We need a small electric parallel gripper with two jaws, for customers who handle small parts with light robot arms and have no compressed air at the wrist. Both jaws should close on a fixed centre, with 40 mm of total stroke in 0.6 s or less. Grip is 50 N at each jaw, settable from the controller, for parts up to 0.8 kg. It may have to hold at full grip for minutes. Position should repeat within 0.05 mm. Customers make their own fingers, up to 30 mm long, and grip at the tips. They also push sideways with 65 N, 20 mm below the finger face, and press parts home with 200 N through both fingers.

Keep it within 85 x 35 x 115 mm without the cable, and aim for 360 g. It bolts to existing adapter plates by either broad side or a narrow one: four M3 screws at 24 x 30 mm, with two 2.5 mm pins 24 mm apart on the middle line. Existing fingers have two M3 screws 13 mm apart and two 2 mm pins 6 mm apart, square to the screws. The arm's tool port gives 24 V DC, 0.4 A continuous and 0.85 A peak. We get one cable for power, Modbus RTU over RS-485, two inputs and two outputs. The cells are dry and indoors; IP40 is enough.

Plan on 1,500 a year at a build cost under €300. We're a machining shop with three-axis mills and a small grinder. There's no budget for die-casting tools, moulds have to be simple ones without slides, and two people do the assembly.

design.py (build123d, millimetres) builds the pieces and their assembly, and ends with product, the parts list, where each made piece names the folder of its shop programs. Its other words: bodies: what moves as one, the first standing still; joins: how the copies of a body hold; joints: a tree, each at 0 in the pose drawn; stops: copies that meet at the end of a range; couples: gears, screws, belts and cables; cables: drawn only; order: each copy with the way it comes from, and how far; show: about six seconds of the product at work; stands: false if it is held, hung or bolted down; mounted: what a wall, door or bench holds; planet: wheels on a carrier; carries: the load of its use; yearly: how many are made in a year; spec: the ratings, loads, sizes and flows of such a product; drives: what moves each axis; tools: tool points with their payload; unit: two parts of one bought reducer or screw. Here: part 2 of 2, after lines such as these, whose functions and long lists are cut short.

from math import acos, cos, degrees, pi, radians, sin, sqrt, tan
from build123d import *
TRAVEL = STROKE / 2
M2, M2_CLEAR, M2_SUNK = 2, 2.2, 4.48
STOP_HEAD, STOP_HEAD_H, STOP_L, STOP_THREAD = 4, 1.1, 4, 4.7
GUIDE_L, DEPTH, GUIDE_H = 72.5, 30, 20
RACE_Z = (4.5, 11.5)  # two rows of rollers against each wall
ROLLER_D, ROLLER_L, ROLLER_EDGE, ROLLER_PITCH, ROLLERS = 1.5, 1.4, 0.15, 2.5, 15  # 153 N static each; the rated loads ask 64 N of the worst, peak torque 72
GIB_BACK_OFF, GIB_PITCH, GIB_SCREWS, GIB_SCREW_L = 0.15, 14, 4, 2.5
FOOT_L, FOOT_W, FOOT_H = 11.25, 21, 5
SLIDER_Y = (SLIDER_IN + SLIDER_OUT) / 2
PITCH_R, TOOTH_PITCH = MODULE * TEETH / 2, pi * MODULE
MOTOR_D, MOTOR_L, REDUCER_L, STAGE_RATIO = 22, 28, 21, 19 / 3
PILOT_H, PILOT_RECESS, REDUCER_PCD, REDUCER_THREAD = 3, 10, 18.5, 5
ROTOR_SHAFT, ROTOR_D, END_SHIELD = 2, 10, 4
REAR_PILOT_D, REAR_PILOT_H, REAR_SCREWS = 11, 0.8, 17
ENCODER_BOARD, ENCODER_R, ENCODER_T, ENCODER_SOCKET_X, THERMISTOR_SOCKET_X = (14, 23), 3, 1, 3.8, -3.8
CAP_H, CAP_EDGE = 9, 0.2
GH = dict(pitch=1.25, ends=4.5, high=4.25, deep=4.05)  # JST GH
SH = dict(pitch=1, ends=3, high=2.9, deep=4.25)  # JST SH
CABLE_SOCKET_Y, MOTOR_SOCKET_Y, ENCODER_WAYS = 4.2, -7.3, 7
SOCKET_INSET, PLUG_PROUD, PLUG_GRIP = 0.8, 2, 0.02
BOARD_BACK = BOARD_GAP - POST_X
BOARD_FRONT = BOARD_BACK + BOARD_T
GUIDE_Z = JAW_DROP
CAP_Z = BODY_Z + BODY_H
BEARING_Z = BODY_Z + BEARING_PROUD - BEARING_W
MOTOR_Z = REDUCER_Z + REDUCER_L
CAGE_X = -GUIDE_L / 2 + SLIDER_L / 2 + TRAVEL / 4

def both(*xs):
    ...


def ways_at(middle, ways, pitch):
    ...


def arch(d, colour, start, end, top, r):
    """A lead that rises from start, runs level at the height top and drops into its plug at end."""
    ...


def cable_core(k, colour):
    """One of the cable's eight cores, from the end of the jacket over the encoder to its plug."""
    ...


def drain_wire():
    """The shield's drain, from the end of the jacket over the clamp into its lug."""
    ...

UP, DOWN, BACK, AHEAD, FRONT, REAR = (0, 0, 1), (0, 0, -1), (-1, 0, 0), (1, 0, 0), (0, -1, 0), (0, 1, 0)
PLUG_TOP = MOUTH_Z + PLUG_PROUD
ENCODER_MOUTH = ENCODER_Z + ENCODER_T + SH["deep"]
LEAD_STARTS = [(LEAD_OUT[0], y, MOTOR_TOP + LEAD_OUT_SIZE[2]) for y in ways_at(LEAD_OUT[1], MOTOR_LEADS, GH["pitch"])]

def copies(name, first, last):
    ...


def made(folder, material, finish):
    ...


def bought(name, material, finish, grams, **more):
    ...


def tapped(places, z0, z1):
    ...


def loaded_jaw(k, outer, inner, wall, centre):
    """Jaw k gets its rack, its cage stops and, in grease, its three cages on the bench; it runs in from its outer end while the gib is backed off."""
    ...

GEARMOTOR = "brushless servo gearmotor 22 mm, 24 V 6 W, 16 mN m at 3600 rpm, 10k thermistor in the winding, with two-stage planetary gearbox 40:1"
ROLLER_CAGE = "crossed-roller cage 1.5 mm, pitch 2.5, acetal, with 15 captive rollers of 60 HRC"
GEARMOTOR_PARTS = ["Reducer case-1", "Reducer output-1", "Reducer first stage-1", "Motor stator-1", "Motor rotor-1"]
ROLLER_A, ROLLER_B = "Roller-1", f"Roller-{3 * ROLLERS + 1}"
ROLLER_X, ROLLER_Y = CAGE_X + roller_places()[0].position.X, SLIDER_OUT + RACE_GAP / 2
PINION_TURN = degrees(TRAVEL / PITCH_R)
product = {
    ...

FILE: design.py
    "pieces": {
        "Guide housing": made("guide_housing", "aluminium 6061-T6", "#202325 anodised aluminium"),
        "Body": made("body", "aluminium 6063-T6", "#6d6f73 anodised aluminium"),
        "Cap": made("cap", "aluminium 6061-T6", "#2c2d2e anodised aluminium"),
        "Wall rail": made("wall_rail", "bearing steel 100Cr6", "blackened steel"),
        "Centre rail": made("centre_rail", "case-hardening steel 16MnCr5", "blackened steel"),
        "Jaw": made("jaw", "case-hardening steel 16MnCr5", "blackened steel"),
        "Rack": made("rack", "case-hardening steel 16MnCr5", "steel"),
        "Cage stop": made("cage_stop", "steel DC01", "blackened steel"),
        "Pinion": made("pinion", "case-hardening steel 16MnCr5", "steel"),
        "Motor flange": made("motor_flange", "aluminium 6061-T6", "aluminium"),
        "Encoder spacer": made("encoder_spacer", "PA6-GF30", "black plastic"),
        "Encoder board": made("encoder_board", "FR4", "green plastic"),
        "Drive board": made("drive_board", "FR4", "green plastic"),
        "Light window": made("light_window", "PC", "#29abe9 plastic"),
        "Cable boss": made("cable_boss", "TPU", "black rubber"),
        "Cable clamp": made("cable_clamp", "aluminium 6061-T6", "aluminium"),
        "Cable": bought("shielded PUR robot cable 8 x 0.14 mm2, 7.5 mm", "rubber", "black rubber", 4),
        "Shield lug": bought("crimp ring terminal M2, 0.25 mm2, tinned", "copper", "tin", 0.15),
        "Cage": bought(ROLLER_CAGE, "acetal (POM)", "black plastic", 0.07),
        "Roller": bought(ROLLER_CAGE, "bearing steel 100Cr6", "steel", 0.02),
        "Stop screw": bought("wafer head screw M2x4, cross recess, A2", "stainless steel 304", "stainless steel", 0.19,
                             threads=[{"male": True, "d": M2, "pitch": 0.4, "from": [0, 0, 0], "to": [0, 0, -STOP_L]}]),
        "Stop pin": bought("headed locating pin 2 x 7, hardened 60 HRC and ground", "bearing steel 100Cr6", "steel", 0.3),
        "Dowel": {"bought": "ISO2338 2x8"},
        "Rail screw": {"bought": "ISO4762 M2.5x6"},
        "Gib screw": {"bought": "ISO4026 M2x2.5", "finish": "blackened steel"},
        "Clamp screw": {"bought": "ISO4762 M2x16"},
        "Flange screw": {"bought": "ISO10642 M2.5x8"},
        "Reducer screw": {"bought": "ISO10642 M2x8"},
        "Body screw": {"bought": "ISO4762 M2.5x8"},
        "Cap screw": {"bought": "ISO4762 M2.5x12", "finish": "blackened steel"},
        "Encoder screw": {"bought": "ISO4762 M2x10"},
        "Bearing inner ring": {"bought": "BEARING 686"},
        "Bearing outer ring": {"bought": "BEARING 686"},
        "Reducer case": bought(GEARMOTOR, "steel", "steel", 20, threads=tapped([*both(REDUCER_PCD / 2), (0, REDUCER_PCD / 2), (0, -REDUCER_PCD / 2)], 0, REDUCER_THREAD)),
        "Reducer output": bought(GEARMOTOR, "steel", "steel", 8),
        "Reducer first stage": bought(GEARMOTOR, "steel", "steel", 6),
        "Motor stator": bought(GEARMOTOR, "steel", "stainless steel", 34, threads=tapped([(0, REAR_SCREWS / 2), (0, -REAR_SCREWS / 2)], MOTOR_L, MOTOR_L - END_SHIELD)),
        "Motor rotor": bought(GEARMOTOR, "steel", "blackened steel", 11),
        "Encoder magnet": bought("neodymium ring magnet 6 x 2 x 2.5, diametric", "steel", "chrome", 0.5),  # nickel-plated NdFeB
        "Cable socket": bought("JST GH socket SM08B-GHS-TB, 1 A", "PA6", "#e8e2d0 plastic", 0.3),
        "Cable plug": bought("JST GH plug GHR-08V-S, 1 A", "PA6", "white plastic", 0.2),
        "Motor socket": bought("JST GH socket SM03B-GHS-TB, 1 A", "PA6", "#e8e2d0 plastic", 0.15),
        "Motor plug": bought("JST GH plug GHR-03V-S, 1 A", "PA6", "white plastic", 0.1),
        "Encoder socket": bought("JST SH socket SM07B-SRSS-TB", "PA6", "#e8e2d0 plastic", 0.15),
        "Sensor socket": bought("JST SH socket BM07B-SRSS-TB", "PA6", "#e8e2d0 plastic", 0.15),
        "Encoder plug": bought("JST SH plug SHR-07V-S", "PA6", "white plastic", 0.1),
        "Thermistor socket": bought("JST SH socket BM02B-SRSS-TB", "PA6", "#e8e2d0 plastic", 0.08),
        "Thermistor plug": bought("JST SH plug SHR-02V-S", "PA6", "white plastic", 0.05),
    },
    "bodies": {
        "frame": ["Guide housing-1", "Body-1"],
        "pinion": ["Pinion-1", "Reducer output-1", "Bearing inner ring-1"],
        "first stage": ["Reducer first stage-1"],
        "rotor": ["Motor rotor-1", "Encoder magnet-1"],
        "jaw A": ["Jaw-1", "Rack-1", *copies("Cage stop", 1, 2), *copies("Stop screw", 1, 4)],
        "jaw B": ["Jaw-2", "Rack-2", *copies("Cage stop", 3, 4), *copies("Stop screw", 5, 8)],
        "cages A": [*copies("Cage", 1, 3), *copies("Roller", 2, 3 * ROLLERS)],
        "cages B": [*copies("Cage", 4, 6), *copies("Roller", 3 * ROLLERS + 2, 6 * ROLLERS)],
        "roller A": [ROLLER_A],
        "roller B": [ROLLER_B],
    },
    "joins": [
        *[[rail, "Guide housing-1", "glue"] for rail in copies("Wall rail", 1, 2)],  # slow, removable retaining compound: it cures once the preload is set and the rails have found their height
        *[[f"Rack-{k}", f"Jaw-{k}", "glue"] for k in (1, 2)],
        *[[pin, "Guide housing-1", "press"] for pin in copies("Dowel", 1, 2)],  # a transition fit; each dowel is also shut in at both ends
        ["Pinion-1", "Reducer output-1", "glue"],  # retaining compound; the flat carries the torque
        ["Bearing inner ring-1", "Pinion-1", "press"],
        ["Encoder magnet-1", "Motor rotor-1", "glue"],
        ["Light window-1", "Body-1", "glue"],
        ["Cable boss-1", "Cable-1", "overmould"],
        *[[half, "Cable boss-1", "clamp"] for half in copies("Cable clamp", 1, 2)],
        ["Drive board-1", "Body-1", "glue"],  # a bead of silicone in the mouth of each slot stops its rattle
        *[[socket, "Drive board-1", "solder"] for socket in ("Cable socket-1", "Motor socket-1", "Encoder socket-1")],
        *[[socket, "Encoder board-1", "solder"] for socket in ("Sensor socket-1", "Thermistor socket-1")],
        ["Cable plug-1", "Cable socket-1", "press"],
        ["Motor plug-1", "Motor socket-1", "press"],
        ["Encoder plug-1", "Encoder socket-1", "press"],
        ["Encoder plug-2", "Sensor socket-1", "press"],
        ["Thermistor plug-1", "Thermistor socket-1", "press"],
    ],
    "joints": [
        {"name": "grip", "type": "hinge", "on": "frame", "moves": "pinion", "at": [0, 0, BEARING_Z], "axis": DOWN, "range": [0, PINION_TURN]},
        {"name": "first stage", "type": "hinge", "on": "frame", "moves": "first stage", "at": [0, 0, MOTOR_Z], "axis": DOWN},
        {"name": "rotor", "type": "hinge", "on": "frame", "moves": "rotor", "at": [0, 0, MOTOR_Z], "axis": DOWN},
        {"name": "jaw A", "type": "slide", "on": "frame", "moves": "jaw A", "at": [CAGE_X, SLIDER_Y, GUIDE_Z + RACE_Z[0]], "axis": AHEAD, "range": [0, TRAVEL]},
        {"name": "jaw B", "type": "slide", "on": "frame", "moves": "jaw B", "at": [-CAGE_X, -SLIDER_Y, GUIDE_Z + RACE_Z[0]], "axis": BACK, "range": [0, TRAVEL]},
        {"name": "cages A", "type": "slide", "on": "frame", "moves": "cages A", "at": [CAGE_X, SLIDER_Y, GUIDE_Z + RACE_Z[0]], "axis": AHEAD, "range": [0, TRAVEL / 2]},
        {"name": "cages B", "type": "slide", "on": "frame", "moves": "cages B", "at": [-CAGE_X, -SLIDER_Y, GUIDE_Z + RACE_Z[0]], "axis": BACK, "range": [0, TRAVEL / 2]},
        {"name": "roller A", "type": "hinge", "on": "cages A", "moves": "roller A", "at": [ROLLER_X, ROLLER_Y, GUIDE_Z + RACE_Z[0]], "axis": [0, -1, 1]},
        {"name": "roller B", "type": "hinge", "on": "cages B", "moves": "roller B", "at": [-ROLLER_X, -ROLLER_Y, GUIDE_Z + RACE_Z[0]], "axis": [0, 1, 1]},
    ],
    "stops": [{"joint": f"jaw {side}", "at": end, "between": [f"Jaw-{k}", f"Stop pin-{k}"]} for k, side in ((1, "A"), (2, "B")) for end in (0, TRAVEL)],
    "couples": [
        {"follows": "first stage", "drive": "grip", "ratio": STAGE_RATIO, "between": ["Reducer first stage-1", "Reducer output-1"], "unit": True},
        {"follows": "rotor", "drive": "first stage", "ratio": STAGE_RATIO, "between": ["Motor rotor-1", "Reducer first stage-1"], "unit": True},
        {"follows": "jaw A", "drive": "grip", "ratio": radians(PITCH_R), "between": ["Rack-1", "Pinion-1"]},
        {"follows": "jaw B", "drive": "grip", "ratio": radians(PITCH_R), "between": ["Rack-2", "Pinion-1"]},
        {"follows": "cages A", "drive": "jaw A", "ratio": 0.5, "between": [ROLLER_A, "Jaw-1"], "friction": True, "planet": True},
        {"follows": "cages B", "drive": "jaw B", "ratio": 0.5, "between": [ROLLER_B, "Jaw-2"], "friction": True, "planet": True},
        {"follows": "roller A", "drive": "jaw A", "ratio": degrees(1 / ROLLER_D), "between": [ROLLER_A, "Wall rail-1"], "friction": True, "planet": True},
        {"follows": "roller B", "drive": "jaw B", "ratio": degrees(1 / ROLLER_D), "between": [ROLLER_B, "Wall rail-2"], "friction": True, "planet": True},
    ],
    "drives": [{"joint": "grip", "by": ["Motor stator-1", "Motor rotor-1"], "rated": 0.448, "peak": 0.85, "speed": 540, "brake": False}],
    "tools": [{"on": "Jaw-1", "at": [FOOT_L - GUIDE_L / 2, 0, 0], "payload_kg": 0.8}],
    # 24 V DC, 0.4 A rated and 0.85 A peak, from the robot's tool supply: cable cores 1 and 2, fuse and reverse diode, to the DRV8313 bridge.
    # 3.3 V, 0.1 A, from the drive board's step-down converter: controller, RS-485 transceiver (cores 3 and 4), lamp and encoder.
    # Motor: three phase leads from the bridge, 0.76 A peak, each with its shunt. Encoder: six leads, supply and SPI, to the controller.
    # Winding thermistor: two leads to the encoder board, and the seventh lead of its cable to the controller and to the bridge's comparator, which shuts the bridge at 120 C.
    # Cores 5 to 8: two clamped 24 V inputs and two 24 V outputs, short-proof at 70 mA; all are PNP, on the supply's 0 V. The shield's drain goes to the body, through a clamp screw.
    "cables": [
        *[cable_core(k, colour) for k, colour in enumerate(("red", "black", "green", "yellow", "white", "brown", "grey", "blue"))],
        drain_wire(),
        *[arch(0.9, colour, start, (BOARD_FRONT + GH["high"] / 2, y, PLUG_TOP), PLUG_TOP + 4.5, 4)
          for colour, start, y in zip(("yellow", "red", "blue"), LEAD_STARTS, ways_at(MOTOR_SOCKET_Y, 3, GH["pitch"]))],
        *[arch(0.6, "white", start, (THERMISTOR_SOCKET_X, y, ENCODER_MOUTH + PLUG_PROUD), ENCODER_MOUTH + PLUG_PROUD + 3, 3) for start, y in zip(LEAD_STARTS[3:], ways_at(0, 2, SH["pitch"]))],
        *[arch(0.6, colour, (ENCODER_SOCKET_X, y, ENCODER_MOUTH + PLUG_PROUD), (BOARD_BACK - SH["high"] / 2, y, PLUG_TOP), PLUG_TOP + 6.3, 3)
          for colour, y in zip(("red", "black", "white", "green", "yellow", "blue", "grey"), ways_at(0, ENCODER_WAYS, SH["pitch"]))],
    ],
    "order": [
        {"put": ["Guide housing-1"]},
        {"put": copies("Dowel", 1, 2), "from": UP, "travel": 12},
        {"put": ["Body-1"], "from": UP, "travel": 12},
        {"put": copies("Body screw", 1, 4), "from": DOWN, "travel": 30},
        {"put": ["Wall rail-1"], "path": [[0, -5, 0], [0, 0, -20]]},
        {"put": ["Wall rail-2"], "path": [[0, 5, 0], [0, 0, -20]]},
        {"put": ["Centre rail-1"], "from": DOWN, "travel": 20},
        {"put": copies("Rail screw", 1, 4), "from": UP, "travel": 80},  # left slack until the gib is set
        *loaded_jaw(1, BACK, AHEAD, REAR, FRONT),
        *loaded_jaw(2, AHEAD, BACK, FRONT, REAR),
        {"put": copies("Stop pin", 1, 2), "from": UP, "travel": 80},
        {"put": copies("Gib screw", 1, 2 * GIB_SCREWS), "from": REAR, "travel": 6},  # set with the jaws closed, against a dial gauge; then the rail screws are tightened through the body
        {"put": copies("Stop screw", 9, 12), "from": BACK, "travel": 6},
        {"put": copies("Stop screw", 13, 16), "from": AHEAD, "travel": 6},
        {"group": "drive", "steps": [
            {"put": GEARMOTOR_PARTS},
            {"put": ["Motor flange-1"], "from": DOWN, "travel": 20},
            {"put": copies("Reducer screw", 1, 4), "from": DOWN, "travel": 25},
            {"group": "pinion", "steps": [{"put": ["Pinion-1"]}, {"put": ["Bearing inner ring-1", "Bearing outer ring-1"], "from": UP, "travel": 8}]},
            {"put": ["@pinion"], "from": DOWN, "travel": 15},
            {"put": ["Encoder magnet-1"], "from": UP, "travel": 6},
            {"put": ["Encoder spacer-1"], "from": UP, "travel": 8},
            {"group": "encoder", "steps": [{"put": ["Encoder board-1"]}, {"put": ["Sensor socket-1", "Thermistor socket-1"], "from": UP, "travel": 6}]},
            {"put": ["@encoder"], "from": UP, "travel": 8},
            {"put": copies("Encoder screw", 1, 2), "from": UP, "travel": 15}]},
        {"put": ["@drive"], "from": UP, "travel": 85},
        {"put": copies("Flange screw", 1, 4), "from": UP, "travel": 80},
        {"put": ["Light window-1"], "path": [[3, 0, 0], [0, 0, 20]]},
        {"group": "cable", "steps": [{"put": ["Cable-1"]}, {"put": ["Cable boss-1"], "from": BACK, "travel": 28}]},
        {"put": ["Cable clamp-1"], "from": UP, "travel": 22},
        {"put": ["@cable"], "from": AHEAD, "travel": 15},
        {"put": ["Cable clamp-2"], "from": UP, "travel": 15},
        {"put": ["Shield lug-1"], "from": UP, "travel": 10},
        {"put": copies("Clamp screw", 1, 2), "from": UP, "travel": 25},
        {"group": "board", "steps": [
            {"put": ["Drive board-1"]},
            {"put": ["Cable socket-1", "Motor socket-1"], "from": AHEAD, "travel": 6},
            {"put": ["Encoder socket-1"], "from": BACK, "travel": 6}]},
        {"put": ["@board"], "from": UP, "travel": 70},
        {"put": ["Cable plug-1", "Motor plug-1", "Thermistor plug-1", *copies("Encoder plug", 1, 2)], "from": UP, "travel": 12},
        {"put": ["Cap-1"], "from": UP, "travel": 12},
        {"put": copies("Cap screw", 1, 4), "from": UP, "travel": 18},
    ],
    "show": [
        {"light": True, "seconds": 0.5},
        {"move": {"grip": PINION_TURN}, "seconds": 1},
        {"move": {"grip": 0}, "seconds": 1},
        {"move": {"grip": 0.6 * PINION_TURN}, "seconds": 1},
        {"move": {"grip": PINION_TURN}, "seconds": 1.5},
        {"move": {"grip": 0}, "seconds": 1},
    ],
    "stands": False,
    "mounted": ["Body-1"],
    "carries": [{"on": ["Jaw-1", "Jaw-2"], "newtons": 200}],
    "spec": {
        "grams": 360, "size": [None, DEPTH, CAP_Z + CAP_H], "volts": 24, "watts": 9.6, "ip": 40,
        "work": [{"drive": "grip", "by": "motor", "out": "jaw A", "travel": TRAVEL, "newtons": 50, "rated": 448}],
        "loads": [{"joint": "grip", "newton_metres": 0.85},
                  {"on": "Jaw-1", "newtons": 50, "way": BACK, "at": [FOOT_L / 2 - GUIDE_L / 2, 0, -30]},  # full grip at the tip of a 30 mm finger
                  {"on": "Jaw-1", "newtons": 65, "way": [0, 1, 0], "at": [FOOT_L / 2 - GUIDE_L / 2, 0, -20]}],  # the rated 2 N m about the raceways
        "mates": [["Body-1", "M3"], ["Jaw-1", "M3"], ["Jaw-2", "M3"]],
    },
}
